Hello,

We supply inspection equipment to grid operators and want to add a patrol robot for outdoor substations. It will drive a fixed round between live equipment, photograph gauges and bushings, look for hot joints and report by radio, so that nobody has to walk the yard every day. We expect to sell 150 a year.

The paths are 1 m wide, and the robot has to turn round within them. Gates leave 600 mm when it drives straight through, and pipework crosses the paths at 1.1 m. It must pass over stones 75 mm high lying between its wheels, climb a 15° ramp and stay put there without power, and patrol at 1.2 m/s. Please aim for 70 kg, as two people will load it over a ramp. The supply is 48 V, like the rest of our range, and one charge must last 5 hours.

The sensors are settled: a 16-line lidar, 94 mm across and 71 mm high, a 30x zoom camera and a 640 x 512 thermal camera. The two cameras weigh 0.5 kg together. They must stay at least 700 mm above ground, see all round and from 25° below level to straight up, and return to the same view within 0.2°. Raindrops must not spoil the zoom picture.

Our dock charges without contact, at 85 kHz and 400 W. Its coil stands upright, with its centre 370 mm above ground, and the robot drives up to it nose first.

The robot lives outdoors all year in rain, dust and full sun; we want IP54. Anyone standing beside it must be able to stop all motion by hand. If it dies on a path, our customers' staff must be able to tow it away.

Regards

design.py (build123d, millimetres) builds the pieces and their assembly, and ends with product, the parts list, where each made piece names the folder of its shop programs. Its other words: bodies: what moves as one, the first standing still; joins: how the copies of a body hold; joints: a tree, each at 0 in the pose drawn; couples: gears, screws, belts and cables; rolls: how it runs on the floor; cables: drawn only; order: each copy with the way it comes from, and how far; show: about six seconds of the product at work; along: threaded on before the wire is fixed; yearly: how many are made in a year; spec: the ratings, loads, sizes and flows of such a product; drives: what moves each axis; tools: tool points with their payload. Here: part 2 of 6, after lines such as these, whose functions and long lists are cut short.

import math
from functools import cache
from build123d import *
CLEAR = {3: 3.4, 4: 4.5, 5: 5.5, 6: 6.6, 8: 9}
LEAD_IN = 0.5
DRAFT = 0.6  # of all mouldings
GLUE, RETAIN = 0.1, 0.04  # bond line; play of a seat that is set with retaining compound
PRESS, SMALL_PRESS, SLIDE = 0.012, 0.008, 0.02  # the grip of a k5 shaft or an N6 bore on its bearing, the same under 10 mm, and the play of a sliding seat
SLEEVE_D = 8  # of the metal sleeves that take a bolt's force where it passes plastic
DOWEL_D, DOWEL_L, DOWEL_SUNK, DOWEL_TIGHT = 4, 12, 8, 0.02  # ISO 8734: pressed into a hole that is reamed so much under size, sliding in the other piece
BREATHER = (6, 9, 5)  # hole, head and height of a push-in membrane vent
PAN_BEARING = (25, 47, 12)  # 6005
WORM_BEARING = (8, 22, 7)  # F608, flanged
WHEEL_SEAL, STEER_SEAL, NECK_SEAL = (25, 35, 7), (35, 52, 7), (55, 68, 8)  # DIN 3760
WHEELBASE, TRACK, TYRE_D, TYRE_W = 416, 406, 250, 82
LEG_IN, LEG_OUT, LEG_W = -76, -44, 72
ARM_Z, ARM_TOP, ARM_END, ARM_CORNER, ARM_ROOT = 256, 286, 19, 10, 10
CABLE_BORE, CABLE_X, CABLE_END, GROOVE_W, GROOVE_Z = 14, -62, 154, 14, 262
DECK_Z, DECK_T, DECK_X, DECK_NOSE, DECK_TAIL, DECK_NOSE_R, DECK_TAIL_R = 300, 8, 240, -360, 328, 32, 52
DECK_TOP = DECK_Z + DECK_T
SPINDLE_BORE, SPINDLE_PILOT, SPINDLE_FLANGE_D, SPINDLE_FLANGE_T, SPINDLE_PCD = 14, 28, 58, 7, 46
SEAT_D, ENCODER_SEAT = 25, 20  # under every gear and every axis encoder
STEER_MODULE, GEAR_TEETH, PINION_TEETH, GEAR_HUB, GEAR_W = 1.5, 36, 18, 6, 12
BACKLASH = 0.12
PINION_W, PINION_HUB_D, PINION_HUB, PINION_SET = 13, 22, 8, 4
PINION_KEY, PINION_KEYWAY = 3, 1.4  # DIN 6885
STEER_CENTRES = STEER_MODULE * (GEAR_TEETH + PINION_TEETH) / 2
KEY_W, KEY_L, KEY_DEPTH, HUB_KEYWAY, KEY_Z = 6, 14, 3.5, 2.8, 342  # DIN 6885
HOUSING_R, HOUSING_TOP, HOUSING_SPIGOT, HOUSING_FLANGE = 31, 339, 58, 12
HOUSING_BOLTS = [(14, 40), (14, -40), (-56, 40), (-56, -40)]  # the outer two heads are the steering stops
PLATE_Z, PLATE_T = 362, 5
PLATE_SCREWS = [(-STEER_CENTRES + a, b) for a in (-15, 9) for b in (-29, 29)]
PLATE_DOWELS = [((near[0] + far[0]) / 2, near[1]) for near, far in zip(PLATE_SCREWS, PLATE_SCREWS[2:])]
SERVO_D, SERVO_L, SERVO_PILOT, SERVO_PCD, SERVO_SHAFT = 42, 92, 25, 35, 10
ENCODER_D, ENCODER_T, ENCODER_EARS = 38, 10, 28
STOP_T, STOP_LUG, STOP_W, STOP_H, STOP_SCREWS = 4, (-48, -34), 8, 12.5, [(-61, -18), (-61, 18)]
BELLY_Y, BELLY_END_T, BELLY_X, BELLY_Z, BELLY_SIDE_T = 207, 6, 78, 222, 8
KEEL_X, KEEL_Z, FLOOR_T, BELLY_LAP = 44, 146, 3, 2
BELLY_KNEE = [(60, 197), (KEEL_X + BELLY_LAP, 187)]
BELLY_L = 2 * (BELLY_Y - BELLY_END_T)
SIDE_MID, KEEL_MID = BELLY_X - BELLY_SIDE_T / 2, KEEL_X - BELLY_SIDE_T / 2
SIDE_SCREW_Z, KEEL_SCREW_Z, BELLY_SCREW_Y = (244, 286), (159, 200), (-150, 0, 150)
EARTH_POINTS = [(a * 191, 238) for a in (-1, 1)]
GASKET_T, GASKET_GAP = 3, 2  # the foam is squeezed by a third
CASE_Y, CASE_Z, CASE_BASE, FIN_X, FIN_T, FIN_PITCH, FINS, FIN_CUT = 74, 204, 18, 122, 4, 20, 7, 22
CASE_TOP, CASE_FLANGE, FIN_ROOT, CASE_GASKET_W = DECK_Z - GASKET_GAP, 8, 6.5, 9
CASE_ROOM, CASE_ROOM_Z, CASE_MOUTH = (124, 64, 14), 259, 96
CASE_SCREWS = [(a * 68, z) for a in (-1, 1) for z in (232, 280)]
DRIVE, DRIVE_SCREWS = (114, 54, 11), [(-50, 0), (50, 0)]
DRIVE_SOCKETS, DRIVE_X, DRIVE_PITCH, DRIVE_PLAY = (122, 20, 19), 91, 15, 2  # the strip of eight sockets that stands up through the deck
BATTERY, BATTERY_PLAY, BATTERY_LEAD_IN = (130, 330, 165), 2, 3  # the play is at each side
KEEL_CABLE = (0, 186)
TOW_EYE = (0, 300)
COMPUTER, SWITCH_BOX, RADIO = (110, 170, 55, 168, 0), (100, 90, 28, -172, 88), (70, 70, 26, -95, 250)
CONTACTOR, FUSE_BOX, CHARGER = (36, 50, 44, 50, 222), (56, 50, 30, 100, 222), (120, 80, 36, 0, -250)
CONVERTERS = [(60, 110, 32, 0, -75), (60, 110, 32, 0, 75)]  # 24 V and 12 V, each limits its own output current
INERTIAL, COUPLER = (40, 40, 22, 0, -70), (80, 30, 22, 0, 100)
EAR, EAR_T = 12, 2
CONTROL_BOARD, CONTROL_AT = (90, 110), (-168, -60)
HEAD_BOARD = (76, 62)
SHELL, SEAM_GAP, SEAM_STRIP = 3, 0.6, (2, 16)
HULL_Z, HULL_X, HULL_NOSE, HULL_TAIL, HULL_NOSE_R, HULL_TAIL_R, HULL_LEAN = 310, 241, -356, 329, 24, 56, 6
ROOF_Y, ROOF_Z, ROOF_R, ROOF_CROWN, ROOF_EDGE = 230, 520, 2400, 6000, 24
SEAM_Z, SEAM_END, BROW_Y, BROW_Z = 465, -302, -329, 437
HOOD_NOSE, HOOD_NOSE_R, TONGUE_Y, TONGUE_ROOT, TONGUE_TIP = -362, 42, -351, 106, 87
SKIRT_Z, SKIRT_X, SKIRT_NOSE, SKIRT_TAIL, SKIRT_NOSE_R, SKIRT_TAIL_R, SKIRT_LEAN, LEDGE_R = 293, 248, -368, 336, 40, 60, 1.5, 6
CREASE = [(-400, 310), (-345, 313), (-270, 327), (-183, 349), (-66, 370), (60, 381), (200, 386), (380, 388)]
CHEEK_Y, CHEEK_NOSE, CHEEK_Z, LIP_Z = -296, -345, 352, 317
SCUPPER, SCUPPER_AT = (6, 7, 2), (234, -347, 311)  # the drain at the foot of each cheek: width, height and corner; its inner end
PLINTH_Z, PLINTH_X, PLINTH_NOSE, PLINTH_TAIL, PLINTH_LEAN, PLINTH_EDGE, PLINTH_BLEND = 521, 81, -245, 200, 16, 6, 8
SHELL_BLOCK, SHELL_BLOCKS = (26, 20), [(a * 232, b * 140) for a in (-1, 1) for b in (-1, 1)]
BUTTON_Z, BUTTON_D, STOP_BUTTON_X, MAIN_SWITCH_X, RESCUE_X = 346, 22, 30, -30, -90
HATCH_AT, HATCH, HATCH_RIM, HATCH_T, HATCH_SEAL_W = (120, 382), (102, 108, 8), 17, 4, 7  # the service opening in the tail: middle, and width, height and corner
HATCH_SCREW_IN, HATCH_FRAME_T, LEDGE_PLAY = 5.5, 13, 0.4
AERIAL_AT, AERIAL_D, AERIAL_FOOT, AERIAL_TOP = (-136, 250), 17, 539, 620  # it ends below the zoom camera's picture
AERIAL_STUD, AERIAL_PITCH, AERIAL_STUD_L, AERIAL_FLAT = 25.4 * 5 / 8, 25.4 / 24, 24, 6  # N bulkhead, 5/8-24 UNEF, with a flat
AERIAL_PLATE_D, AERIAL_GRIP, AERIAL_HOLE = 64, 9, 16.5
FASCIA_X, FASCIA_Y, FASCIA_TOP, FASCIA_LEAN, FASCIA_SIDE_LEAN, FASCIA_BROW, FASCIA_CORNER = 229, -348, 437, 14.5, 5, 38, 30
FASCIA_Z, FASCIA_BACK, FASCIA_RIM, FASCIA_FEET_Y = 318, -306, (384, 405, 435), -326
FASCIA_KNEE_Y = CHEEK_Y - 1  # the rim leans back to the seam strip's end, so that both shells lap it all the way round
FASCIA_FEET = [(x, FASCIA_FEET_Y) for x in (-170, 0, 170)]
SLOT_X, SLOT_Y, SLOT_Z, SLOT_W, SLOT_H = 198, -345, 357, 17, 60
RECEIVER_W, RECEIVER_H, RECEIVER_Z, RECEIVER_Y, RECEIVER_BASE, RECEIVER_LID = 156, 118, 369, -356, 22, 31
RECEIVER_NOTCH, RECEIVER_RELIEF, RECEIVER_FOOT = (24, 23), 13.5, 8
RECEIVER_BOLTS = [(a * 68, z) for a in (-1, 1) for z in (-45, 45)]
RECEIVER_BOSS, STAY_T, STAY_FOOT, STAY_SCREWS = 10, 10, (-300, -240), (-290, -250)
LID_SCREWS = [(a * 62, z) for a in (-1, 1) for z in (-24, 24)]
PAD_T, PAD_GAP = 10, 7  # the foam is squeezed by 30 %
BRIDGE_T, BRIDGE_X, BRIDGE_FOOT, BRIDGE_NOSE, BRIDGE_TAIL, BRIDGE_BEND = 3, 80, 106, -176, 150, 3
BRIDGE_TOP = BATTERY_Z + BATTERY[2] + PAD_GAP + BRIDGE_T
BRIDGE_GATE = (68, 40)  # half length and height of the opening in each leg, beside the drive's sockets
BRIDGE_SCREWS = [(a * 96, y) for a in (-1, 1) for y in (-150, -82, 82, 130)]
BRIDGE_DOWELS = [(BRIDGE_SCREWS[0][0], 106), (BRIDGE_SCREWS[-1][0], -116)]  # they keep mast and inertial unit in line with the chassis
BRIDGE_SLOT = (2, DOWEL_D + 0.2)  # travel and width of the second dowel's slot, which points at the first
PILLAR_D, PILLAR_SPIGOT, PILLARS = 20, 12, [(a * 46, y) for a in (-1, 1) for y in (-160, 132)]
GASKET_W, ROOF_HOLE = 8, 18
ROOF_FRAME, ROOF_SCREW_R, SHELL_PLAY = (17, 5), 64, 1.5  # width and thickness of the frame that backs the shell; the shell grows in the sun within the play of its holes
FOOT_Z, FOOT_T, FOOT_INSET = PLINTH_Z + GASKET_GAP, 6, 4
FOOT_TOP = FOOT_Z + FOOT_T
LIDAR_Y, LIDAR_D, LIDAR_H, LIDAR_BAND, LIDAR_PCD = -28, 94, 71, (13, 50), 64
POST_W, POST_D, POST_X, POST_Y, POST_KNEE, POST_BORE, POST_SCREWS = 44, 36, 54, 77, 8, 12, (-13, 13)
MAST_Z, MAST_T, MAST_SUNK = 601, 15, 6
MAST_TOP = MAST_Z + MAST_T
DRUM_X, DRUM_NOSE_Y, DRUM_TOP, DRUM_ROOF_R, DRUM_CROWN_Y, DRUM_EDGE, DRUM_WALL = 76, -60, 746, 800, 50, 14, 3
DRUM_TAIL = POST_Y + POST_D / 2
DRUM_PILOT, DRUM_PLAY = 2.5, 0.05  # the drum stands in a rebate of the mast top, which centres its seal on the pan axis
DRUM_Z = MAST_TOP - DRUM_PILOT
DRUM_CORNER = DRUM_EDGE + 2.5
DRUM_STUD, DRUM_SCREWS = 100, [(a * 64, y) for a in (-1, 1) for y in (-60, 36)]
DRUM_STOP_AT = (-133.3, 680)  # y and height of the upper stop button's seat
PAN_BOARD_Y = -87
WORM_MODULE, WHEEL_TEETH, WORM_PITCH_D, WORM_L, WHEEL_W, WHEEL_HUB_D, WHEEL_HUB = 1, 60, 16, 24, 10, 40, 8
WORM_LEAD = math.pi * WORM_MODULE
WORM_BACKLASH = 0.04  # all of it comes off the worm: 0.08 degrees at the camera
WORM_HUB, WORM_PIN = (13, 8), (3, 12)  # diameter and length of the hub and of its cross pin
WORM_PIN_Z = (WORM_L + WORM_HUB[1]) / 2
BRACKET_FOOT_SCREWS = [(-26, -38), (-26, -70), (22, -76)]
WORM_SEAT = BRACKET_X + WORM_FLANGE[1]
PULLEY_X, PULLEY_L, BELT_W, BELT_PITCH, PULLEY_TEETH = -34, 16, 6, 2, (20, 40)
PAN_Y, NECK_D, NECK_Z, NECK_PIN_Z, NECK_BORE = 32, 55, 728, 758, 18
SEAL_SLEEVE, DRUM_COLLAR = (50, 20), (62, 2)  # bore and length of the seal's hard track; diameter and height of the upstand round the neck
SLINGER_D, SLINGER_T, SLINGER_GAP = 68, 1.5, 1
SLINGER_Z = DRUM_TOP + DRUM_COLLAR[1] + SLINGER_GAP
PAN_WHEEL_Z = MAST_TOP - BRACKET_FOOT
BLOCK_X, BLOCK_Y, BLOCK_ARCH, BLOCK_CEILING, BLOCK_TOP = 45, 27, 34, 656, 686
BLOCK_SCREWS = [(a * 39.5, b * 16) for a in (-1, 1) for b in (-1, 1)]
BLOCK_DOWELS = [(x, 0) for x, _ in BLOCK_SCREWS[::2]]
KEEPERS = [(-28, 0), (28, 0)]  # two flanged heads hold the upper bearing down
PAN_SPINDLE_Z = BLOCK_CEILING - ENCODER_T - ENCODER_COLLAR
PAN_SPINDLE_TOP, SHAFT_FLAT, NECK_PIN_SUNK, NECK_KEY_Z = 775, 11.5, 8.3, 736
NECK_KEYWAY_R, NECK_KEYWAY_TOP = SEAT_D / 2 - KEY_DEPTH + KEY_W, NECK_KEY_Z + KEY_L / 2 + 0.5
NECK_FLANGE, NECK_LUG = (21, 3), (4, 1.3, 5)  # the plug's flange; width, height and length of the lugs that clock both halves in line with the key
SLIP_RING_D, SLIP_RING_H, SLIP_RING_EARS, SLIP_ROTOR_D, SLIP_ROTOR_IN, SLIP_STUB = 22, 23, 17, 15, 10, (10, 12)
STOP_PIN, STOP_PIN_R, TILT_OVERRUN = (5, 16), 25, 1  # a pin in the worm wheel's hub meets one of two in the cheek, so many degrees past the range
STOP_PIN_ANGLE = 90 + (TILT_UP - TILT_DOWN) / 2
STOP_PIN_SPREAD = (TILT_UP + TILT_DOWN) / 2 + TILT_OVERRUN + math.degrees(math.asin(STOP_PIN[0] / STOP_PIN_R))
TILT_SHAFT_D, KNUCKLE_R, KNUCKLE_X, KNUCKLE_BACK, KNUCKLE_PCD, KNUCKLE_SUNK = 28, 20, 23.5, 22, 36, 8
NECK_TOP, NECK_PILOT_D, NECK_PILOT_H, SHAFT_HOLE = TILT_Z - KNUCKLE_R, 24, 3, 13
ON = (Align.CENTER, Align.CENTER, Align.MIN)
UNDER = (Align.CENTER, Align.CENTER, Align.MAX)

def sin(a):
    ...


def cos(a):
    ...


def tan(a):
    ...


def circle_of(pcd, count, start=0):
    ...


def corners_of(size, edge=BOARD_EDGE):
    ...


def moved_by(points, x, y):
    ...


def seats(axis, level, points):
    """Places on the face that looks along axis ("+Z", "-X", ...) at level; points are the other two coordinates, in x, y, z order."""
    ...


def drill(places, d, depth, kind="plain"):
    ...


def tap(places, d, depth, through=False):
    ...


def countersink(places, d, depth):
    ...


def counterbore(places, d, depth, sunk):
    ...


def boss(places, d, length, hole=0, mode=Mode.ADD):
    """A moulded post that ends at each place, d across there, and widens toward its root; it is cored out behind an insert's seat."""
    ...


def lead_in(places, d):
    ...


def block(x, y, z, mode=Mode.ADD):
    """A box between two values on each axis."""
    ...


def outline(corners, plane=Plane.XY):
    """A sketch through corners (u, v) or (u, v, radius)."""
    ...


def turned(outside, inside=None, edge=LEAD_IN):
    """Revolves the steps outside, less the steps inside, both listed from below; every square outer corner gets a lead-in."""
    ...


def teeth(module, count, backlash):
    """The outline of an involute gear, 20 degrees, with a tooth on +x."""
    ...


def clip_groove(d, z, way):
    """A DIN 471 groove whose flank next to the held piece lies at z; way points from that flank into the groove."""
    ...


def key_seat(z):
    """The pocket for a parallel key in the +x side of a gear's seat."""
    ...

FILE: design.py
def make_motor_plate():
    back, side = PLATE_SCREWS[0][0] - 9, PLATE_SCREWS[1][1] + 7
    with BuildPart() as plate:
        extrude(outline([(back, -side, 6), (8, -side, 6), (22, -12, 6), (22, 12, 6), (8, side, 6), (back, side, 6)], Plane.XY.offset(PLATE_Z)), PLATE_T)
        top = PLATE_Z + PLATE_T
        drill(seats("+Z", top, [(0, 0)]), ENCODER_SEAT + 4, PLATE_T)
        drill(seats("+Z", top, [(-STEER_CENTRES, 0)]), SERVO_PILOT, PLATE_T)
        drill(seats("+Z", top, PLATE_DOWELS), DOWEL_D + SLIDE, PLATE_T)
        drill(seats("+Z", top, PLATE_SCREWS + moved_by(circle_of(SERVO_PCD, 4, 45), -STEER_CENTRES, 0)), CLEAR[4], PLATE_T)
        tap(seats("+Z", top, circle_of(2 * ENCODER_EARS, 2, 90)), 3, PLATE_T, through=True)
    return plate.part


def make_steering_gear():
    with BuildPart() as gear:
        extrude(teeth(STEER_MODULE, GEAR_TEETH, BACKLASH), GEAR_W)
        turned([(36, -GEAR_HUB, 0)], edge=0)
        drill(seats("+Z", GEAR_W, [(0, 0)]), SEAT_D + 0.02, GEAR_W + GEAR_HUB)
        lead_in(seats("-Z", -GEAR_HUB, [(0, 0)]), SEAT_D + 0.02)
        block((0, SEAT_D / 2 + HUB_KEYWAY), (-KEY_W / 2, KEY_W / 2), (-GEAR_HUB, GEAR_W), Mode.SUBTRACT)
    return gear.part


def make_steering_pinion():
    with BuildPart() as pinion:
        extrude(teeth(STEER_MODULE, PINION_TEETH, BACKLASH), PINION_W)
        turned([(PINION_HUB_D, PINION_W, PINION_W + PINION_HUB)], edge=0)
        drill(seats("-Z", 0, [(0, 0)]), SERVO_SHAFT, PINION_W + PINION_HUB)
        lead_in(seats("+Z", PINION_W + PINION_HUB, [(0, 0)]), SERVO_SHAFT)
        block((0, SERVO_SHAFT / 2 + PINION_KEYWAY), (-PINION_KEY / 2, PINION_KEY / 2), (0, PINION_W + PINION_HUB), Mode.SUBTRACT)
        tap(seats("-X", -PINION_HUB_D / 2, [(0, PINION_W + PINION_HUB / 2)]), PINION_SET, PINION_HUB_D / 2 - 2, through=True)
    return pinion.part


def make_steering_stop():
    """Covers the cable's groove up to the spindle's flange; its lug meets the heads of two housing bolts 2 degrees past the range."""
    back, knee, nose, side = LEG_IN + 2, STOP_LUG[0] - 4, 7 - SPINDLE_FLANGE_D / 2, STOP_SCREWS[1][1] + 7
    with BuildPart() as stop:
        with BuildSketch(Plane.XY.offset(ARM_TOP)):
            add(outline([(back, -side, 4), (knee, -side, 6), (nose, -GROOVE_W), (nose, GROOVE_W), (knee, side, 6), (back, side, 4)]))
            Circle(SPINDLE_FLANGE_D / 2 + 0.15, mode=Mode.SUBTRACT)
        extrude(amount=STOP_T)
        block(STOP_LUG, (-STOP_W / 2, STOP_W / 2), (ARM_TOP, ARM_TOP + STOP_H))
        drill(seats("+Z", ARM_TOP + STOP_T, STOP_SCREWS), CLEAR[4], STOP_T)
    return stop.part


# ======================================================================== Frame
CORNERS = [(a, b) for a in (-1, 1) for b in (-1, 1)]  # right front, right rear, left front, left rear


def at_corners(points):
    """Points of the steering module, at all four corners of the deck."""
    return [(a * (TRACK / 2 + x), b * WHEELBASE / 2 + a * y) for a, b in CORNERS for x, y in points]


def ears(unit):
    """The two screws of a flanged unit."""
    _, length, _, x, y = unit
    return [(x, y - (length + EAR) / 2), (x, y + (length + EAR) / 2)]


DECK_UNITS = (COMPUTER, SWITCH_BOX, RADIO, CONTACTOR, FUSE_BOX, CHARGER)
SIDE_BOLTS = [(a * SIDE_MID, y) for a in (-1, 1) for y in (-186, -105, 105, 186)]
KEEL_BOLTS = [(a * KEEL_MID, y) for a in (-1, 1) for y in BELLY_SCREW_Y]
LOWER_BOLTS, UPPER_BOLTS = RECEIVER_BOLTS[::2], RECEIVER_BOLTS[1::2]
STAY_BOLTS = [(x, y) for x, _ in UPPER_BOLTS for y in STAY_SCREWS]
DRIVE_HOLE = (DRIVE_SOCKETS[1] + 2 * DRIVE_PLAY, DRIVE_SOCKETS[0] + 2 * DRIVE_PLAY)
BATTERY_HOLE = (BATTERY[0] + 2 * BATTERY_PLAY, BATTERY[1] + 2 * BATTERY_PLAY, 6)


def deck_plan(grow):
    x, nose, tail = DECK_X + grow, (DECK_NOSE - grow, DECK_NOSE_R + grow), (DECK_TAIL + grow, DECK_TAIL_R + grow)
    return outline([(-x, *nose), (x, *nose), (x, *tail), (-x, *tail)])


def make_deck():
    with BuildPart() as deck:
        with BuildSketch(Plane.XY.offset(DECK_Z)):
            add(deck_plan(0))
            RectangleRounded(*BATTERY_HOLE, mode=Mode.SUBTRACT)
            with Locations(*at_corners([(0, 0)])):
                Circle(HOUSING_SPIGOT / 2 + 0.1, mode=Mode.SUBTRACT)
            with Locations((-DRIVE_X, 0), (DRIVE_X, 0)):
                RectangleRounded(*DRIVE_HOLE, 3, mode=Mode.SUBTRACT)
            with Locations(KEEL_CABLE):
                SlotOverall(44, 16, mode=Mode.SUBTRACT)
        extrude(amount=DECK_T)
        chamfer(deck.faces().sort_by(Axis.Z)[0].inner_wires().sort_by(SortBy.LENGTH)[-1].edges(), BATTERY_LEAD_IN)
        top = lambda points: seats("+Z", DECK_TOP, points)
        drill(top(at_corners(HOUSING_BOLTS)), CLEAR[6], DECK_T)
        drill(top(SIDE_BOLTS + SHELL_BLOCKS + FASCIA_FEET), CLEAR[4], DECK_T)
        drill(top(STAY_BOLTS), CLEAR[5], DECK_T)
        tap(top(BRIDGE_SCREWS), 5, DECK_T, through=True)
        drill(top(BRIDGE_DOWELS), DOWEL_D - DOWEL_TIGHT, DECK_T)
        drill(top([TOW_EYE]), CLEAR[8], DECK_T)
        tap(top([p for unit in DECK_UNITS for p in ears(unit)]), 4, DECK_T, through=True)
        tap(top(moved_by(corners_of(CONTROL_BOARD), *CONTROL_AT)), 3, DECK_T, through=True)
    return deck.part


END_SCREWS = [(a * SIDE_MID, z) for a in (-1, 1) for z in SIDE_SCREW_Z] + [(a * KEEL_MID, z) for a in (-1, 1) for z in KEEL_SCREW_Z]


def make_belly_end():
    side = [(KEEL_X + BELLY_LAP, KEEL_Z, 2), (*BELLY_KNEE[1], 3), (*BELLY_KNEE[0], 6), (BELLY_X + BELLY_LAP, BELLY_Z, 4), (BELLY_X + BELLY_LAP, DECK_Z)]
    with BuildPart() as end:
        extrude(outline(side + [(-c[0], *c[1:]) for c in side[::-1]]), BELLY_END_T)
        countersink(seats("+Z", BELLY_END_T, END_SCREWS), 4, BELLY_END_T)
    return end.part


def edge_plate(z0, z1, end_screws, top_screws, foot_screws):
    """A side wall that lies along x, with its height along y, tapped in its edges."""
    mid = BELLY_SIDE_T / 2
    with BuildPart() as plate:
        block((-BELLY_L / 2, BELLY_L / 2), (z0, z1), (0, BELLY_SIDE_T))
        tap(seats("+X", BELLY_L / 2, [(z, mid) for z in end_screws]) + seats("-X", -BELLY_L / 2, [(z, mid) for z in end_screws]), 4, 11)
        tap(seats("+Y", z1, [(x, mid) for x in top_screws]) + seats("-Y", z0, [(x, mid) for x in foot_screws]), 4, 10)
    return plate.part


def make_belly_side():
    with BuildPart() as side:
        add(edge_plate(BELLY_Z, DECK_Z, SIDE_SCREW_Z, [y for _, y in SIDE_BOLTS[:4]], []))
        tap(seats("+Z", BELLY_SIDE_T, CASE_SCREWS), 4, BELLY_SIDE_T, through=True)
        tap(seats("+Z", BELLY_SIDE_T, EARTH_POINTS), 3, 4.5)
    return side.part


def make_keel_side():
    return edge_plate(KEEL_Z + FLOOR_T, BELLY_Z, KEEL_SCREW_Z, BELLY_SCREW_Y, BELLY_SCREW_Y)


def make_battery_floor():
    with BuildPart() as floor:
        with BuildSketch():
            Rectangle(2 * (BELLY_X - BELLY_SIDE_T) - 0.4, BELLY_L - 0.4)
            with Locations(KEEL_CABLE):
                SlotOverall(44, 16, mode=Mode.SUBTRACT)
        extrude(amount=FLOOR_T)
        countersink(seats("+Z", FLOOR_T, KEEL_BOLTS), 4, FLOOR_T)
    return floor.part


def make_keel_floor():
    with BuildPart() as floor:
        Box(2 * KEEL_X, BELLY_L - 0.4, FLOOR_T, align=ON)
        drill(seats("+Z", FLOOR_T, KEEL_BOLTS), CLEAR[4], FLOOR_T)
        tap(seats("+Z", FLOOR_T, [p for unit in CONVERTERS for p in ears(unit)]), 3, FLOOR_T, through=True)
    return floor.part


def make_drive_case():
    """Holds a servo drive against its finned wall, and seals under the deck with its flange; x runs along the robot, y up, z outboard from the belly's side."""
    tall, long = FIN_X - BELLY_X, CASE_TOP - CASE_Z + CASE_FLANGE
    w, h, deep = CASE_ROOM
    low, high, mouth, outer = CASE_ROOM_Z - h / 2, CASE_ROOM_Z + h / 2, CASE_MOUTH / 2, (FINS - 1) * FIN_PITCH + FIN_T
    with BuildPart() as case:
        extrude(outline([(CASE_Z, 0), (CASE_TOP, 0), (CASE_TOP, tall), (CASE_Z + FIN_CUT, tall), (CASE_Z, tall - FIN_CUT)], Plane.YZ), CASE_Y, both=True)
        with BuildSketch(Plane((0, CASE_TOP - CASE_FLANGE - long / 2, CASE_BASE))):
            with GridLocations(FIN_PITCH, 0, FINS - 1, 1):
                RectangleRounded(FIN_PITCH - FIN_T, long, FIN_ROOT)
            with GridLocations(outer + FIN_PITCH, 0, 2, 1):
                RectangleRounded(FIN_PITCH, long, FIN_ROOT)
        extrude(amount=tall, mode=Mode.SUBTRACT)
        extrude(outline([(-w / 2, low, 5), (w / 2, low, 5), (w / 2, high, 5), (mouth, high, 2), (mouth, CASE_TOP + 1), (-mouth, CASE_TOP + 1), (-mouth, high, 2), (-w / 2, high, 5)]), deep, mode=Mode.SUBTRACT)
        drill(seats("-Z", 0, CASE_SCREWS), CLEAR[4], CASE_BASE)
        drill(seats("-Y", CASE_Z, [(0, deep / 2)]), BREATHER[0], low - CASE_Z)  # for a breather
        tap(seats("-Z", deep, drive_screws()), 3, CASE_BASE - deep, through=True)
    return case.part


def make_case_gasket():
    """Lies on the case's flange, round three sides of the deck's opening; x runs outboard from the belly's side, which shuts the fourth."""
    reach, half, w = DRIVE_X + DRIVE_HOLE[0] / 2 + 1 - BELLY_X, DRIVE_HOLE[1] / 2 + 1, CASE_GASKET_W
    side = [(0, half), (reach, half, 3), (reach, -half, 3), (0, -half), (0, -half - w), (reach + w, -half - w, 6), (reach + w, half + w, 6), (0, half + w)]
    with BuildPart() as gasket:
        extrude(outline(side), GASKET_T, dir=(0, 0, 1))
    return gasket.part


def drive_screws():
    return moved_by(DRIVE_SCREWS, 0, CASE_ROOM_Z)


def bridge_slot():
    along = Vector(BRIDGE_DOWELS[0]) - Vector(BRIDGE_DOWELS[1])
    with BuildSketch() as slot:
        SlotCenterPoint((0, 0), along.normalized() * BRIDGE_SLOT[0] / 2, BRIDGE_SLOT[1])
    return slot.sketch


def make_mast_bridge():
    """Spans the battery, holds it down and carries the mast's pillars."""
    t, r, x = BRIDGE_T, BRIDGE_BEND, BRIDGE_X
    side = [(x - t, BRIDGE_TOP - t, r), (x - t, DECK_TOP, r + t), (BRIDGE_FOOT, DECK_TOP), (BRIDGE_FOOT, DECK_TOP + t), (x, DECK_TOP + t, r), (x, BRIDGE_TOP, r + t)]
    loop = side[:3] + side[3:] + [(-c[0], *c[1:]) for c in side[::-1]]
    with BuildPart() as bridge:
        extrude(outline(loop, Plane.XZ.offset(-BRIDGE_TAIL)), BRIDGE_TAIL - BRIDGE_NOSE, dir=(0, -1, 0))
        block((-BRIDGE_FOOT, BRIDGE_FOOT), (-BRIDGE_GATE[0], BRIDGE_GATE[0]), (DECK_TOP, DECK_TOP + BRIDGE_GATE[1]), Mode.SUBTRACT)
        drill(seats("+Z", DECK_TOP + t, BRIDGE_SCREWS), CLEAR[5], t)
        drill(seats("-Z", DECK_TOP, BRIDGE_DOWELS[:1]), DOWEL_D + SLIDE, t)
        extrude(Pos(*BRIDGE_DOWELS[1], DECK_TOP) * bridge_slot(), t, mode=Mode.SUBTRACT)
        drill(seats("+Z", BRIDGE_TOP, PILLARS), CLEAR[6], t)
        tap(seats("+Z", BRIDGE_TOP, ears(INERTIAL) + ears(COUPLER)), 3, t, through=True)
    return bridge.part


def make_battery_pad():
    with BuildPart() as pad:
        Box(70, 200, PAD_T, align=ON)
    return pad.part


def make_pillar():
    """The top shell lies on its shoulder; its spigot passes the shell and carries the mast."""
    shoulder, length = PLINTH_Z - SHELL - BRIDGE_TOP, FOOT_Z - BRIDGE_TOP
    with BuildPart() as pillar:
        turned([(PILLAR_D, 0, shoulder), (PILLAR_SPIGOT, shoulder, length)])
        tap(seats("+Z", length, [(0, 0)]) + seats("-Z", 0, [(0, 0)]), 6, 15)
    return pillar.part


# ======================================================================== Shells
def leaning(level, half, nose, tail, nose_r, tail_r, lean, z0, z1, inset):
    """A prism from z0 to z1 whose sides lean in; its plan is given at level."""
    grow = (level - z0) * tan(lean) - inset / cos(lean)
    x, front, back = half + grow, nose - grow, tail + grow
    with BuildPart() as prism:
        extrude(outline([(-x, front, nose_r + grow), (x, front, nose_r + grow), (x, back, tail_r + grow), (-x, back, tail_r + grow)], Plane.XY.offset(z0)), z1 - z0, taper=lean)
    return prism.part


@cache
def hood(inset):
    """All that lies under the top shell's outer face, moved in by inset."""
    crest, crown, reach = ROOF_R - inset, ROOF_CROWN - inset, 300
    edge = crest - crown + math.sqrt(crown**2 - reach**2)
    axis = Axis((0, ROOF_Y, ROOF_Z - ROOF_R), (1, 0, 0))
    with BuildPart() as body:
        with BuildSketch(Plane(axis.position, (1, 0, 0), (0, -1, 0)).rotated((-5, 0, 0))):
            with BuildLine():
                ThreePointArc((-reach, edge), (0, crest), (reach, edge))
                Polyline((reach, edge), (reach, crest - 400), (-reach, crest - 400), (-reach, edge))
            make_face()
        revolve(axis=axis, revolution_arc=25)
        add(leaning(HULL_Z, HULL_X, HOOD_NOSE, HULL_TAIL, HOOD_NOSE_R, HULL_TAIL_R, HULL_LEAN, HULL_Z, ROOF_Z + 20, inset), mode=Mode.INTERSECT)
        fillet([e for e in body.edges() if e.bounding_box().min.Z > HULL_Z + 50], ROOF_EDGE - inset)
    return body.part


@cache
def top_form(inset):
    with BuildPart() as plinth:
        add(leaning(PLINTH_Z, PLINTH_X, PLINTH_NOSE, PLINTH_TAIL, PLINTH_X - 3, PLINTH_X - 3, PLINTH_LEAN, 450, PLINTH_Z - inset, inset))
        fillet(plinth.edges().group_by(Axis.Z)[-1], PLINTH_EDGE - inset)
        add(hood(inset))
        fillet([e for e in plinth.edges().filter_by(GeomType.BSPLINE) if abs(e.center().X) < PLINTH_X + 30 and PLINTH_NOSE - 30 < e.center().Y < PLINTH_TAIL + 30], PLINTH_BLEND + inset)
    return plinth.part


def seam_z(y):
    """The seam is level behind the roof's crest."""
    return SEAM_Z - ROOF_R + math.sqrt(ROOF_R**2 - min(y - ROOF_Y, 0) ** 2)


def roof_z(x, y):
    return ROOF_Z - ROOF_R + math.sqrt((ROOF_R - ROOF_CROWN + math.sqrt(ROOF_CROWN**2 - x**2)) ** 2 - (y - ROOF_Y) ** 2)


MAST_CABLES = [(-POST_X, POST_Y), (POST_X, POST_Y), (0, LIDAR_Y)]
PLINTH_FORE, PLINTH_AFT = PLINTH_NOSE + PLINTH_X, PLINTH_TAIL - PLINTH_X  # the centres of its round ends
ROOF_SCREWS = ([(a * ROOF_SCREW_R, PLINTH_FORE + k * (PLINTH_AFT - PLINTH_FORE) / 3) for a in (-1, 1) for k in range(4)]
               + [(a * ROOF_SCREW_R * cos(60), y + b * ROOF_SCREW_R * sin(60)) for a in (-1, 1) for b, y in ((-1, PLINTH_FORE), (1, PLINTH_AFT))])


def brow_cut():
    """What is trimmed off the nose, seen from above; it leaves a tongue in the middle."""
    half = [(300, -450), (300, BROW_Y), (TONGUE_ROOT, BROW_Y, 20), (TONGUE_TIP, TONGUE_Y, 18)]
    return half + [(-c[0], *c[1:]) for c in half[::-1]]


def make_top_shell():
    tail = SKIRT_TAIL + 10
    with BuildPart() as shell:
        add(top_form(0))
        add(top_form(SHELL), mode=Mode.SUBTRACT)
        with BuildSketch(Plane.YZ.offset(-300)):
            with BuildLine():
                ThreePointArc((ROOF_Y, SEAM_Z), (0, seam_z(0)), (SEAM_END, seam_z(SEAM_END)))
                Polyline((SEAM_END, seam_z(SEAM_END)), (BROW_Y, BROW_Z), (-450, BROW_Z), (-450, SKIRT_Z), (tail, SKIRT_Z), (tail, SEAM_Z), (ROOF_Y, SEAM_Z))
            make_face()
        extrude(amount=600, mode=Mode.SUBTRACT)
        extrude(outline(brow_cut(), Plane.XY.offset(BROW_Z - 10)), 60, dir=(0, 0, 1), mode=Mode.SUBTRACT)
        drill(seats("+Z", PLINTH_Z, PILLARS), PILLAR_SPIGOT + SHELL_PLAY, 2 * SHELL)
        drill(seats("+Z", PLINTH_Z, ROOF_SCREWS), SLEEVE_D + SHELL_PLAY, 2 * SHELL)
        drill(seats("+Z", PLINTH_Z, MAST_CABLES), ROOF_HOLE, 2 * SHELL)
        drill(seats("+Z", PLINTH_Z, [AERIAL_AT]), AERIAL_HOLE, 20)
    return shell.part


def make_aerial_plate():
    """Glued under the roof, it spreads a knock on the aerial and holds it by its flat."""
    seat = seats("-Z", roof_z(*AERIAL_AT) - AERIAL_GRIP, [AERIAL_AT])
    with BuildPart() as plate:
        with Locations(*seat):
            Cylinder(AERIAL_PLATE_D / 2, 2 * AERIAL_GRIP, align=UNDER)
        add(hood(SHELL + GLUE), mode=Mode.INTERSECT)
        with BuildSketch(Plane(seat[0].position)):
            Circle(AERIAL_HOLE / 2)
            split(bisect_by=Plane.YZ.offset(AERIAL_FLAT + 0.3), keep=Keep.BOTTOM)
        extrude(amount=AERIAL_GRIP, mode=Mode.SUBTRACT)
    return plate.part


@cache
def lower_form(inset):
    """All that lies inside the lower shell's outer face, moved in by inset."""
    with BuildPart() as body:
        with BuildSketch(Plane.YZ.offset(-300)):
            with BuildLine():
                Spline(*[(y, z - inset) for y, z in CREASE])
                Polyline((CREASE[-1][0], CREASE[-1][1] - inset), (CREASE[-1][0], SKIRT_Z - 30), (CREASE[0][0], SKIRT_Z - 30), (CREASE[0][0], CREASE[0][1] - inset))
            make_face()
        extrude(amount=600)
        add(leaning(SKIRT_Z, SKIRT_X, SKIRT_NOSE, SKIRT_TAIL, SKIRT_NOSE_R, SKIRT_TAIL_R, SKIRT_LEAN, SKIRT_Z - 20, 400, inset), mode=Mode.INTERSECT)
        fillet([e for e in body.edges() if e.bounding_box().min.Z > SKIRT_Z], LEDGE_R - inset)
        add(leaning(HULL_Z, HULL_X, HULL_NOSE, HULL_TAIL, HULL_NOSE_R, HULL_TAIL_R, HULL_LEAN, SKIRT_Z + 5, SEAM_Z + 8, inset))
    return body.part


def cheek_curve():
    """The lower shell's edge, seen from the side, where it leaves the seam and falls to the bumper."""
    slope = seam_z(CHEEK_Y - 0.5) - seam_z(CHEEK_Y + 0.5)
    return Edge.make_tangent_arc((CHEEK_Y, seam_z(CHEEK_Y) - SEAM_GAP), (-1, slope), (CHEEK_NOSE, CHEEK_Z))


def make_lower_shell():
    tail, top = SKIRT_TAIL + 10, lambda y: (y, seam_z(y) - SEAM_GAP)
    with BuildPart() as shell:
        add(lower_form(0))
        add(lower_form(SHELL), mode=Mode.SUBTRACT)
        with BuildSketch(Plane.YZ.offset(-300)):
            with BuildLine():
                ThreePointArc(top(ROOF_Y), top(0), top(CHEEK_Y))
                add(cheek_curve())
                Polyline((CHEEK_NOSE, CHEEK_Z), (CHEEK_NOSE, LIP_Z), (-400, LIP_Z), (-400, SKIRT_Z), (tail, SKIRT_Z), top(tail), top(ROOF_Y))
            make_face()
        extrude(amount=600, mode=Mode.INTERSECT)
        drill(seats("+Y", tail, [(x, BUTTON_Z) for x in (STOP_BUTTON_X, MAIN_SWITCH_X, RESCUE_X)]), BUTTON_D + 0.5, 20)
        for side in (-1, 1):
            with BuildSketch(Plane.YZ.offset(side * SCUPPER_AT[0])):
                with Locations(SCUPPER_AT[1:]):
                    RectangleRounded(*SCUPPER)
            extrude(amount=side * (SKIRT_X - SCUPPER_AT[0]), mode=Mode.SUBTRACT)
        add(hatch_prism(0), mode=Mode.SUBTRACT)
        drill(hatch_screws(0), CLEAR[4], SHELL)
    return shell.part


def hatch_prism(grow, corner=HATCH[2]):
    """The service opening, moved out by grow, as a prism through the tail."""
    with BuildPart() as prism:
        with BuildSketch(Plane.XZ.offset(-SKIRT_TAIL - 10)):
            with Locations(HATCH_AT):
                RectangleRounded(HATCH[0] + 2 * grow, HATCH[1] + 2 * grow, corner)
        extrude(amount=60)
    return prism.part


def hatch_screws(lift):
    """Five places on the skirt and three on the wall above it, so far off the shell's face."""
    (x, z), (w, h) = HATCH_AT, (size / 2 + HATCH_RIM - HATCH_SCREW_IN for size in HATCH[:2])
    walls = [(SKIRT_TAIL, SKIRT_Z, SKIRT_LEAN, [(-w, -h), (0, -h), (w, -h), (-w, -2 * LEDGE_R), (w, -2 * LEDGE_R)]), (HULL_TAIL, HULL_Z, HULL_LEAN, [(-w, h), (0, h), (w, h)])]
    return [Pos(x + u, y - (z + v - level) * tan(lean), z + v) * Rot(lean - 90, 0, 0) * Pos(0, 0, lift) for y, level, lean, points in walls for u, v in points]


def make_hatch():
    """Behind it a hand reaches the fuses, the battery's plugs and the mast's coupler. Its bosses stand on the shell and set the seal's squeeze."""
    with BuildPart() as hatch:
        add(hatch_prism(HATCH_RIM, HATCH_SCREW_IN))
        add(lower_form(-GASKET_GAP - HATCH_T), mode=Mode.INTERSECT)
        add(lower_form(-GASKET_GAP), mode=Mode.SUBTRACT)
        with Locations(*hatch_screws(0)):
            Cylinder(SLEEVE_D / 2, GASKET_T, align=ON)
        drill(hatch_screws(GASKET_GAP + HATCH_T), CLEAR[4], GASKET_GAP + HATCH_T)
    return hatch.part

def make_hatch_frame():
    """Glued inside the tail, it stiffens the opening's edge and carries the inserts."""
    low, high = (HATCH_AT[1] + side * (HATCH[1] / 2 + HATCH_RIM + 1) for side in (-1, 1))
    foot, head = SKIRT_TAIL - (low - SKIRT_Z) * tan(SKIRT_LEAN), HULL_TAIL - (high - HULL_Z) * tan(HULL_LEAN)
    back = SHELL + HATCH_FRAME_T
    with BuildPart() as frame:
        extrude(outline([(foot - back, low), (SKIRT_TAIL, low), (SKIRT_TAIL, high), (head - back, high)], Plane.YZ), SKIRT_X, dir=(1, 0, 0))
        add(hatch_prism(HATCH_RIM, HATCH_SCREW_IN) - hatch_prism(0), mode=Mode.INTERSECT)
        add(Pos(0, 0, -LEDGE_PLAY) * lower_form(SHELL + GLUE), mode=Mode.INTERSECT)
        drill(hatch_screws(-SHELL), 5, 10)
    return frame.part


def make_shell_block():
    """Glued inside the skirt and screwed to the deck; x runs outboard from its screw."""
    long, tall = SHELL_BLOCK
    wall = lambda z: SKIRT_X - SHELL - (DECK_TOP + z - SKIRT_Z) * tan(SKIRT_LEAN) - abs(SHELL_BLOCKS[0][0]) - GLUE
    with BuildPart() as lug:
        extrude(outline([(-7, 0), (wall(0), 0), (wall(tall), tall), (6, tall), (-7, 12)], Plane.XZ), long / 2, both=True)
        drill(seats("-Z", 0, [(0, 0)]), 5, 10)
    return lug.part


def slot_places():
    """The middle of each slot's floor, looking out of it."""
    return [Pos(a * SLOT_X, SLOT_Y, SLOT_Z) * Rot(90 + FASCIA_LEAN, 0, 0) for a in (-1, 1)]


def fascia_form(inset):
    """All that lies inside the fascia's face, moved in by inset; it opens toward the back."""
    seat, back = Plane.XZ.offset(-RECEIVER_Y - inset), FASCIA_BACK + 12 + 2 * inset
    frame = lambda grow: Pos(0, RECEIVER_Z - 20) * RectangleRounded(RECEIVER_W + 1 + 2 * grow, RECEIVER_H + 41 + 2 * grow, 4.5 + grow)
    pad, hollow = extrude(seat * frame(-inset), -16, taper=-2), extrude(seat * frame(inset), 20, taper=-2)
    mouth = lambda x: Plane.XZ.offset(-SLOT_Y - 12) * Pos(x, SLOT_Z) * RectangleRounded(SLOT_W + 2 * inset, SLOT_H + 2 * inset, 2 + inset)
    slots = [split(extrude(mouth(place.position.X), 45, taper=-DRAFT), Plane(place).offset(-inset)) for place in slot_places()]
    front = lambda z: (FASCIA_Y + inset / cos(FASCIA_LEAN) - (z - FASCIA_Z) * tan(FASCIA_LEAN), z)
    top, low = FASCIA_TOP - inset, FASCIA_Z - 10
    with BuildPart() as form:
        extrude(outline([front(low), (*front(top - 0.5), FASCIA_BROW - inset), (back, top + 0.5), (back, low)], Plane.YZ), 260, both=True)
        for side in (-1, 1):
            split(bisect_by=Plane((side * (FASCIA_X - inset), FASCIA_Y, FASCIA_Z), z_dir=(-side, tan(DRAFT), -tan(FASCIA_SIDE_LEAN))))
        fillet([e for e in form.edges() if abs(e.center().X) > 100 and e.center().Y < back - 1 and e.center().Z > low + 1], FASCIA_CORNER - inset)
        add(pad)
        add([hollow, *slots], mode=Mode.SUBTRACT)
        split(bisect_by=Plane((0, FASCIA_FEET_Y, FASCIA_Z + inset), z_dir=(0, sin(DRAFT), cos(DRAFT))))
    return form.part


def behind_rim(lift):
    """All that lies behind the face of the fascia's rim, moved back by lift."""
    foot, knee, brow = FASCIA_RIM
    low, lap, high = FASCIA_BACK - SHELL + lift, FASCIA_KNEE_Y - SHELL + lift, BROW_Y + 1 + lift
    return extrude(outline([(low, 250), (low, foot), (lap, knee + lift / 3), (high, brow + lift / 3), (high, 520), (-260, 520), (-260, 250)], Plane.YZ), 290, both=True)


def make_fascia(drilled=True):
    face, back = behind_rim(0), behind_rim(SHELL)
    outside, inside = fascia_form(0), fascia_form(SHELL)
    with BuildPart() as fascia:
        add(hood(SHELL + 0.8) & face)  # the rim fills the mouth of the top shell
        split(bisect_by=Plane.XY.offset(FASCIA_RIM[0]))
        add(outside)
        add([inside, back], mode=Mode.SUBTRACT)
        for bolts, hole in ((LOWER_BOLTS, 6), (UPPER_BOLTS, SLEEVE_D + 0.1)):  # inserts below, sleeves above
            boss(seats("+Y", RECEIVER_Y + RECEIVER_BOSS, moved_by(bolts, 0, RECEIVER_Z)), hole + 4.5, RECEIVER_BOSS - 1)
            drill(seats("-Y", RECEIVER_Y, moved_by(bolts, 0, RECEIVER_Z)), hole, RECEIVER_BOSS)
        drill(seats("-Y", RECEIVER_Y, [(0, RECEIVER_Z)]), 16, SHELL)
        drill(seats("-Y", SLOT_Y - 2, [(a * SLOT_X, SLOT_Z) for a in (-1, 1)]), 7, 8)
        if drilled:
            drill(seats("-Z", FASCIA_Z - 0.5, FASCIA_FEET), CLEAR[4], SHELL + 1)
    return fascia.part


def make_fascia_stay():
    """Takes an upper bolt of the receiver, so that a push on the nose goes into the deck; x runs back, y up."""
    (toe, heel), front, bolt, mid = STAY_FOOT, RECEIVER_Y + RECEIVER_BOSS, RECEIVER_Z + UPPER_BOLTS[0][1], STAY_T / 2
    with BuildPart() as stay:
        extrude(outline([(toe, DECK_TOP), (heel, DECK_TOP), (heel, DECK_TOP + 18, 8), (front + 20, bolt + 9, 8), (front, bolt + 9), (front, bolt - 9), (toe, DECK_TOP + 30, 12)]), STAY_T)
        tap(seats("-X", front, [(bolt, mid)]) + seats("-Y", DECK_TOP, [(y, mid) for y in STAY_SCREWS]), 5, 10)
    return stay.part


def receiver_outline(inset, plane):
    w, h, (a, b) = RECEIVER_W / 2 - inset, RECEIVER_H / 2 - inset, RECEIVER_NOTCH
    quarter = [(w, h - b, 2), (w - a + 6, h - b + 3, 9), (w - a, h, 2)]
    half = [(x, -y, r) for x, y, r in quarter[::-1]] + quarter
    return outline(half + [(-x, -y, r) for x, y, r in half], plane)


def make_receiver_base():
    """The coil's aluminium back; z points forward from the fascia, y up."""
    w, h = RECEIVER_W / 2, RECEIVER_H / 2
    with BuildPart() as base:
        with BuildSketch():
            RectangleRounded(RECEIVER_W, RECEIVER_H, 4)
        extrude(amount=RECEIVER_BASE)
        with BuildSketch(Plane.XY.offset(RECEIVER_FOOT)):  # the bolts sit in pockets at the corners
            with GridLocations(RECEIVER_W, RECEIVER_H, 2, 2):
                RectangleRounded(42, 44, 7)
        extrude(amount=RECEIVER_BASE, mode=Mode.SUBTRACT)
        block((-w, w), (-h, LIP_Z + 1 - RECEIVER_Z), (0, RECEIVER_RELIEF), Mode.SUBTRACT)  # clears the bumper
        with BuildSketch(Plane.XY.offset(5)):
            RectangleRounded(104, 76, 8)
        extrude(amount=RECEIVER_BASE, mode=Mode.SUBTRACT)
        drill(seats("-Z", 0, RECEIVER_BOLTS), CLEAR[5], RECEIVER_FOOT)
        drill(seats("-Z", 0, [(0, 0)]), 12, 5)
        counterbore(seats("-Z", 0, LID_SCREWS), 3, RECEIVER_BASE, 8)
    return base.part


def make_receiver_lid():
    with BuildPart() as lid:
        extrude(receiver_outline(1, Plane.XY), RECEIVER_LID, taper=DRAFT)
        fillet(lid.edges().group_by(Axis.Z)[-1], 1.5)
        extrude(receiver_outline(1 + SHELL, Plane.XY), RECEIVER_LID - SHELL, taper=DRAFT, mode=Mode.SUBTRACT)
        boss(seats("-Z", 0, LID_SCREWS), 7.5, RECEIVER_LID - SHELL, 4)
    return lid.part


# ======================================================================== Mast and pan drive
POST_BOLTS = [(a * POST_X + x, POST_Y) for a in (-1, 1) for x in POST_SCREWS]
LIDAR_BOLTS = moved_by(circle_of(LIDAR_PCD, 3, 90), 0, LIDAR_Y)
PAN_BOARD_POSTS = moved_by(corners_of(HEAD_BOARD), 0, PAN_BOARD_Y)


def foot_plan(inset):
    with BuildSketch() as plan:
        with Locations((0, (PLINTH_NOSE + PLINTH_TAIL) / 2)):
            SlotOverall(PLINTH_TAIL - PLINTH_NOSE - 2 * (FOOT_INSET + inset), 2 * (PLINTH_X - FOOT_INSET - inset), rotation=90)
    return plan.sketch


def make_foot_gasket():
    with BuildPart() as gasket:
        with BuildSketch():
            add(foot_plan(0.3))
            add(foot_plan(0.3 + GASKET_W), mode=Mode.SUBTRACT)
        extrude(amount=GASKET_T)
    return gasket.part


def make_roof_frame():
    """Backs the top shell under the gasket. It is screwed to the mast's foot through sleeves, which set the squeeze."""
    w, t = ROOF_FRAME
    with BuildPart() as frame:
        with BuildSketch():
            add(foot_plan(1.5))
            add(foot_plan(1.5 + w), mode=Mode.SUBTRACT)
        extrude(amount=t)
        drill(seats("+Z", t, ROOF_SCREWS), CLEAR[4], t)
    return frame.part


def make_mast_foot():
    with BuildPart() as foot:
        extrude(foot_plan(0), FOOT_T)
        drill(seats("+Z", FOOT_T, MAST_CABLES), POST_BORE, FOOT_T)
        countersink(seats("+Z", FOOT_T, PILLARS), 6, FOOT_T)
        countersink(seats("-Z", 0, POST_BOLTS), 5, FOOT_T)
        countersink(seats("-Z", 0, LIDAR_BOLTS), 4, FOOT_T)
        tap(seats("-Z", 0, ROOF_SCREWS), 4, FOOT_T, through=True)
    return foot.part


def make_mast_post():
    tall, d, bolts = MAST_Z - FOOT_TOP, POST_D / 2, [(x, 0) for x in POST_SCREWS]
    with BuildPart() as post:
        side = [(d, 0), (d, tall), (-d - POST_KNEE - 2, tall), (-d - POST_KNEE - 2, tall - 1), (-d, tall - 1, POST_KNEE), (-d, 0)]
        extrude(outline(side, Plane.YZ), POST_W / 2, both=True)
        fillet(post.edges().filter_by(Axis.Z).group_by(Axis.Y)[-1], DRUM_CORNER)
        drill(seats("+Z", tall, [(0, 0)]), POST_BORE, tall)
        tap(seats("+Z", tall, bolts) + seats("-Z", 0, bolts), 5, 13)
    return post.part


def drum_plan(inset, z):
    x, tail, r = DRUM_X - inset, DRUM_TAIL - inset, DRUM_CORNER - inset
    with BuildSketch(Plane.XY.offset(z)) as plan:
        with BuildLine():
            FilletPolyline((x, DRUM_NOSE_Y), (x, tail), (-x, tail), (-x, DRUM_NOSE_Y), radius=r)
            ThreePointArc((-x, DRUM_NOSE_Y), (0, DRUM_NOSE_Y - x), (x, DRUM_NOSE_Y))
        make_face()
    return plan.sketch


def make_mast_top():
    under, over = lambda points: seats("-Z", 0, points), lambda points: seats("+Z", MAST_T, points)
    with BuildPart() as plate:
        extrude(drum_plan(0, 0), MAST_T - DRUM_PILOT)
        extrude(drum_plan(DRUM_WALL + DRUM_PLAY, 0), MAST_T)
        chamfer(plate.edges().group_by(Axis.Z)[-1], LEAD_IN)
        drill(over(MAST_CABLES[:2]), POST_BORE, MAST_T)
        counterbore(over(POST_BOLTS), 5, MAST_T, MAST_SUNK)
        counterbore(under(DRUM_SCREWS + moved_by(BLOCK_SCREWS + BRACKET_FOOT_SCREWS, 0, PAN_Y)), 4, MAST_T, MAST_SUNK)
        tap(over(PAN_BOARD_POSTS + moved_by(circle_of(2 * SLIP_RING_EARS, 2), 0, PAN_Y)), 3, 8)
        drill(over(moved_by(BLOCK_DOWELS, 0, PAN_Y)), DOWEL_D - DOWEL_TIGHT, DOWEL_SUNK)
    return plate.part


def drum_form(inset):
    with BuildPart() as form:
        extrude(drum_plan(inset, DRUM_Z), DRUM_TOP + 10 - DRUM_Z, taper=DRAFT)
        with Locations((0, DRUM_CROWN_Y, DRUM_TOP - DRUM_ROOF_R)):
            Cylinder(DRUM_ROOF_R - inset, 4 * DRUM_X, rotation=(0, 90, 0), mode=Mode.INTERSECT)
        fillet([e for e in form.edges() if e.bounding_box().min.Z > MAST_TOP + 50], DRUM_EDGE - inset)
    return form.part


DRUM_SEAL_Z = NECK_Z + 6
DRUM_STOP = Pos(0, *DRUM_STOP_AT) * Rot(90 - DRAFT, 0, 0)


def cut_stop_seat(inset):
    """Cuts the drum's round nose flat for the upper stop button, moved in by inset; the flat runs out at the top, so that it leaves the mould."""
    with Locations(DRUM_STOP * Pos(0, 22 - inset, 10 - inset)):
        Box(60, 80, 20, mode=Mode.SUBTRACT)


def make_drum():
    neck = seats("-Z", DRUM_SEAL_Z, [(0, PAN_Y)])
    with BuildPart() as room:
        add(drum_form(DRUM_WALL))
        boss(neck, NECK_SEAL[1] + 5, 20, mode=Mode.SUBTRACT)
        boss(seats("-Z", MAST_TOP + DRUM_STUD, DRUM_SCREWS), 9, 40, 5, Mode.SUBTRACT)
        cut_stop_seat(DRUM_WALL)
    with BuildPart() as drum:
        add(drum_form(0))
        cut_stop_seat(0)
        boss(seats("+Z", DRUM_TOP + DRUM_COLLAR[1], [(0, PAN_Y)]), DRUM_COLLAR[0], DRUM_COLLAR[1] + DRUM_WALL)
        add(room.part, mode=Mode.SUBTRACT)
        drill(neck, NECK_SEAL[1], NECK_SEAL[2])
        drill(neck, NECK_D + 1.5, 30)
        drill([DRUM_STOP], BUTTON_D + 0.5, 2 * DRUM_WALL)
    return drum.part


def make_pan_block():
    """An arch over the slip ring, with the pan bearings in its crown."""
    axis, x = [(0, 0)], BLOCK_ARCH
    with BuildPart() as arch:
        extrude(outline([(-BLOCK_X, MAST_TOP), (-x, MAST_TOP), (-x, BLOCK_CEILING), (x, BLOCK_CEILING), (x, MAST_TOP), (BLOCK_X, MAST_TOP), (BLOCK_X, BLOCK_TOP), (-BLOCK_X, BLOCK_TOP)], Plane.XZ), BLOCK_Y, both=True)
        drill(seats("+Z", BLOCK_TOP, axis), PAN_BEARING[1] - 4, BLOCK_TOP - BLOCK_CEILING)
        drill(seats("+Z", BLOCK_TOP, axis), PAN_BEARING[1] - PRESS, 2 * PAN_BEARING[2])
        lead_in(seats("+Z", BLOCK_TOP, axis), PAN_BEARING[1])
        tap(seats("+Z", BLOCK_TOP, KEEPERS), 5, 12)
        tap(seats("-Z", MAST_TOP, BLOCK_SCREWS), 4, 10)
        drill(seats("-Z", MAST_TOP, BLOCK_DOWELS), DOWEL_D + SLIDE, DOWEL_L - DOWEL_SUNK + 1)
        tap(seats("-Z", BLOCK_CEILING, circle_of(2 * ENCODER_EARS, 2)), 3, 8)
    return arch.part


PAN_CLIP_Z = BLOCK_TOP - 2 * PAN_BEARING[2]
WHEEL_SET, WHEEL_KEY = WHEEL_W / 2 + WHEEL_HUB / 2, WHEEL_HUB / 2  # set screw and key, from the wheel's middle


def make_pan_spindle():
    collar = PAN_WHEEL_Z - WHEEL_W / 2
    with BuildPart() as spindle:
        turned([(ENCODER_SEAT - SLIDE, PAN_SPINDLE_Z, BLOCK_CEILING + 1), (SEAT_D + PRESS, BLOCK_CEILING + 1, BLOCK_TOP), (30, BLOCK_TOP, collar), (SEAT_D - SLIDE, collar, PAN_SPINDLE_TOP)],
               [(SLIP_ROTOR_D, PAN_SPINDLE_Z, PAN_SPINDLE_Z + SLIP_ROTOR_IN), (SPINDLE_BORE, PAN_SPINDLE_Z + SLIP_ROTOR_IN, PAN_SPINDLE_TOP)])
        clip_groove(SEAT_D, PAN_CLIP_Z, -1)
        block((-10, 10), (SHAFT_FLAT, 20), (PAN_WHEEL_Z + WHEEL_SET - 5, PAN_WHEEL_Z + WHEEL_SET + 5), Mode.SUBTRACT)
        add([key_seat(PAN_WHEEL_Z + WHEEL_KEY), key_seat(NECK_KEY_Z)], mode=Mode.SUBTRACT)
        tap(seats("+Y", SEAT_D / 2, [(0, NECK_PIN_Z)]), 5, SEAT_D / 2 - 3, through=True)
        with BuildSketch(Plane.YZ):  # the notch for the socket's lug
            with Locations((0, PAN_SPINDLE_TOP)):
                SlotOverall(2 * NECK_LUG[2], NECK_LUG[0], rotation=90)
        extrude(amount=SEAT_D, mode=Mode.SUBTRACT)
    return spindle.part


KNUCKLE_SCREWS, PLUG_SEAT = circle_of(KNUCKLE_PCD, 4, 45), PAN_SPINDLE_TOP + 1 + NECK_FLANGE[1]


def make_neck():
    top, shoulder, (w, rib, _) = NECK_TOP + NECK_PILOT_H, SLINGER_Z + SLINGER_T, NECK_LUG
    with BuildPart() as neck:
        turned([(SEAL_SLEEVE[0] - RETAIN, NECK_Z, shoulder), (NECK_D, shoulder, NECK_TOP), (NECK_PILOT_D - SLIDE, NECK_TOP, top)], edge=0.8)
        drill(seats("-Z", NECK_Z, [(0, 0)]), SEAT_D, PAN_SPINDLE_TOP - NECK_Z)
        lead_in(seats("-Z", NECK_Z, [(0, 0)]), SEAT_D)
        drill(seats("-Z", NECK_Z, [(0, 0)]), NECK_FLANGE[0], PLUG_SEAT - NECK_Z)
        drill(seats("-Z", NECK_Z, [(0, 0)]), NECK_BORE, top - NECK_Z)
        block((0, NECK_BORE / 2 + rib), (-w / 2, w / 2), (PLUG_SEAT, top), Mode.SUBTRACT)  # the keyway for the plug's lug
        with BuildSketch(Plane.XY.offset(NECK_Z)):  # the key carries the torque; the screw holds the neck down
            SlotCenterPoint((SEAT_D / 2 - 1, 0), (NECK_KEYWAY_R, 0), KEY_W)
        extrude(amount=NECK_KEYWAY_TOP - NECK_Z, mode=Mode.SUBTRACT)
        counterbore(seats("+Y", NECK_D / 2, [(0, NECK_PIN_Z)]), 5, NECK_D / 2 - 8, NECK_PIN_SUNK)
        tap(seats("+Z", NECK_TOP, KNUCKLE_SCREWS), 5, 11)
    return neck.part


def make_slinger():
    """Sealed to the neck, it throws the rain off beyond the drum's upstand, which its skirt laps."""
    hem, top = DRUM_TOP + SLINGER_GAP, SLINGER_Z + SLINGER_T
    with BuildPart() as slinger:
        turned([(SLINGER_D, hem, top)], [(DRUM_COLLAR[0] + 2 * SLINGER_GAP, hem, SLINGER_Z), (SEAL_SLEEVE[0] + GLUE, SLINGER_Z, top)], 0.3)
    return slinger.part


WORM_TIP, WORM_ROOT = WORM_PITCH_D / 2 + WORM_MODULE, WORM_PITCH_D / 2 - 1.25 * WORM_MODULE


def worm_gap(r):
    """The width of the thread's groove at a radius."""
    return WORM_LEAD / 2 + WORM_BACKLASH + 2 * (r - WORM_PITCH_D / 2) * tan(20)


def make_worm_shaft():
    """Along z; the pulley sits at -z, and the worm is pressed on up to the collar and pinned."""
    seat, d = WORM_SEAT - WORM_BEARING[2], WORM_BEARING[0]
    with BuildPart() as shaft:
        turned([(d + SMALL_PRESS, PULLEY_X - PULLEY_L, -seat), (11, -seat, -WORM_L / 2), (d + SMALL_PRESS, -WORM_L / 2, WORM_SEAT + 3.5)])
        clip_groove(d, WORM_SEAT, 1)
        clip_groove(d, -WORM_SEAT, -1)
        drill(seats("+Y", (d + SMALL_PRESS) / 2, [(0, WORM_PIN_Z)]), WORM_PIN[0] - DOWEL_TIGHT / 2, d + SMALL_PRESS)
    return shaft.part


# Worm and wheel are a gear maker's matched stock pair: the worm is hardened and ground, and the wheel is hobbed to a throat, so that they touch along lines.
# One tooth alone, on a line of 8 mm, sees 300 MPa at 8 N m and 365 at 12; the bronze bears 520 (ISO 14521).
def make_worm():
    """Single start, right hand, along z."""
    flank, end, (hub, long) = [(r, worm_gap(r) / 2) for r in (WORM_ROOT, WORM_TIP + 0.2)], WORM_L / 2, WORM_HUB
    with BuildPart() as turn:
        with BuildLine():
            path = Helix(WORM_LEAD, WORM_LEAD, WORM_PITCH_D / 2)
        sweep(outline([(r, -z) for r, z in flank] + flank[::-1], Plane.XZ), path, is_frenet=True)
    with BuildPart() as worm:
        turned([(2 * WORM_TIP, -end, end), (hub, end, end + long)], [(WORM_BEARING[0], -end, end + long)])
        for k in range(-5, 5):
            with Locations((0, 0, k * WORM_LEAD)):
                add(turn.part, mode=Mode.SUBTRACT)
        drill(seats("+Y", hub / 2, [(0, WORM_PIN_Z)]), WORM_PIN[0] + SLIDE, hub)
    return worm.part


HUB_PIN = Rot(0, 0, STOP_PIN_ANGLE) * seats("+X", WHEEL_HUB_D / 2, [(0, WHEEL_SET)])[0]
CHEEK_PINS = [(-STOP_PIN_R * cos(STOP_PIN_SPREAD), side * STOP_PIN_R * sin(STOP_PIN_SPREAD)) for side in (-1, 1)]
WHEEL_R = WORM_MODULE * WHEEL_TEETH / 2
WHEEL_THROAT, WHEEL_RIM = WORM_PITCH_D / 2 - WORM_MODULE, WHEEL_R + 1.5 * WORM_MODULE
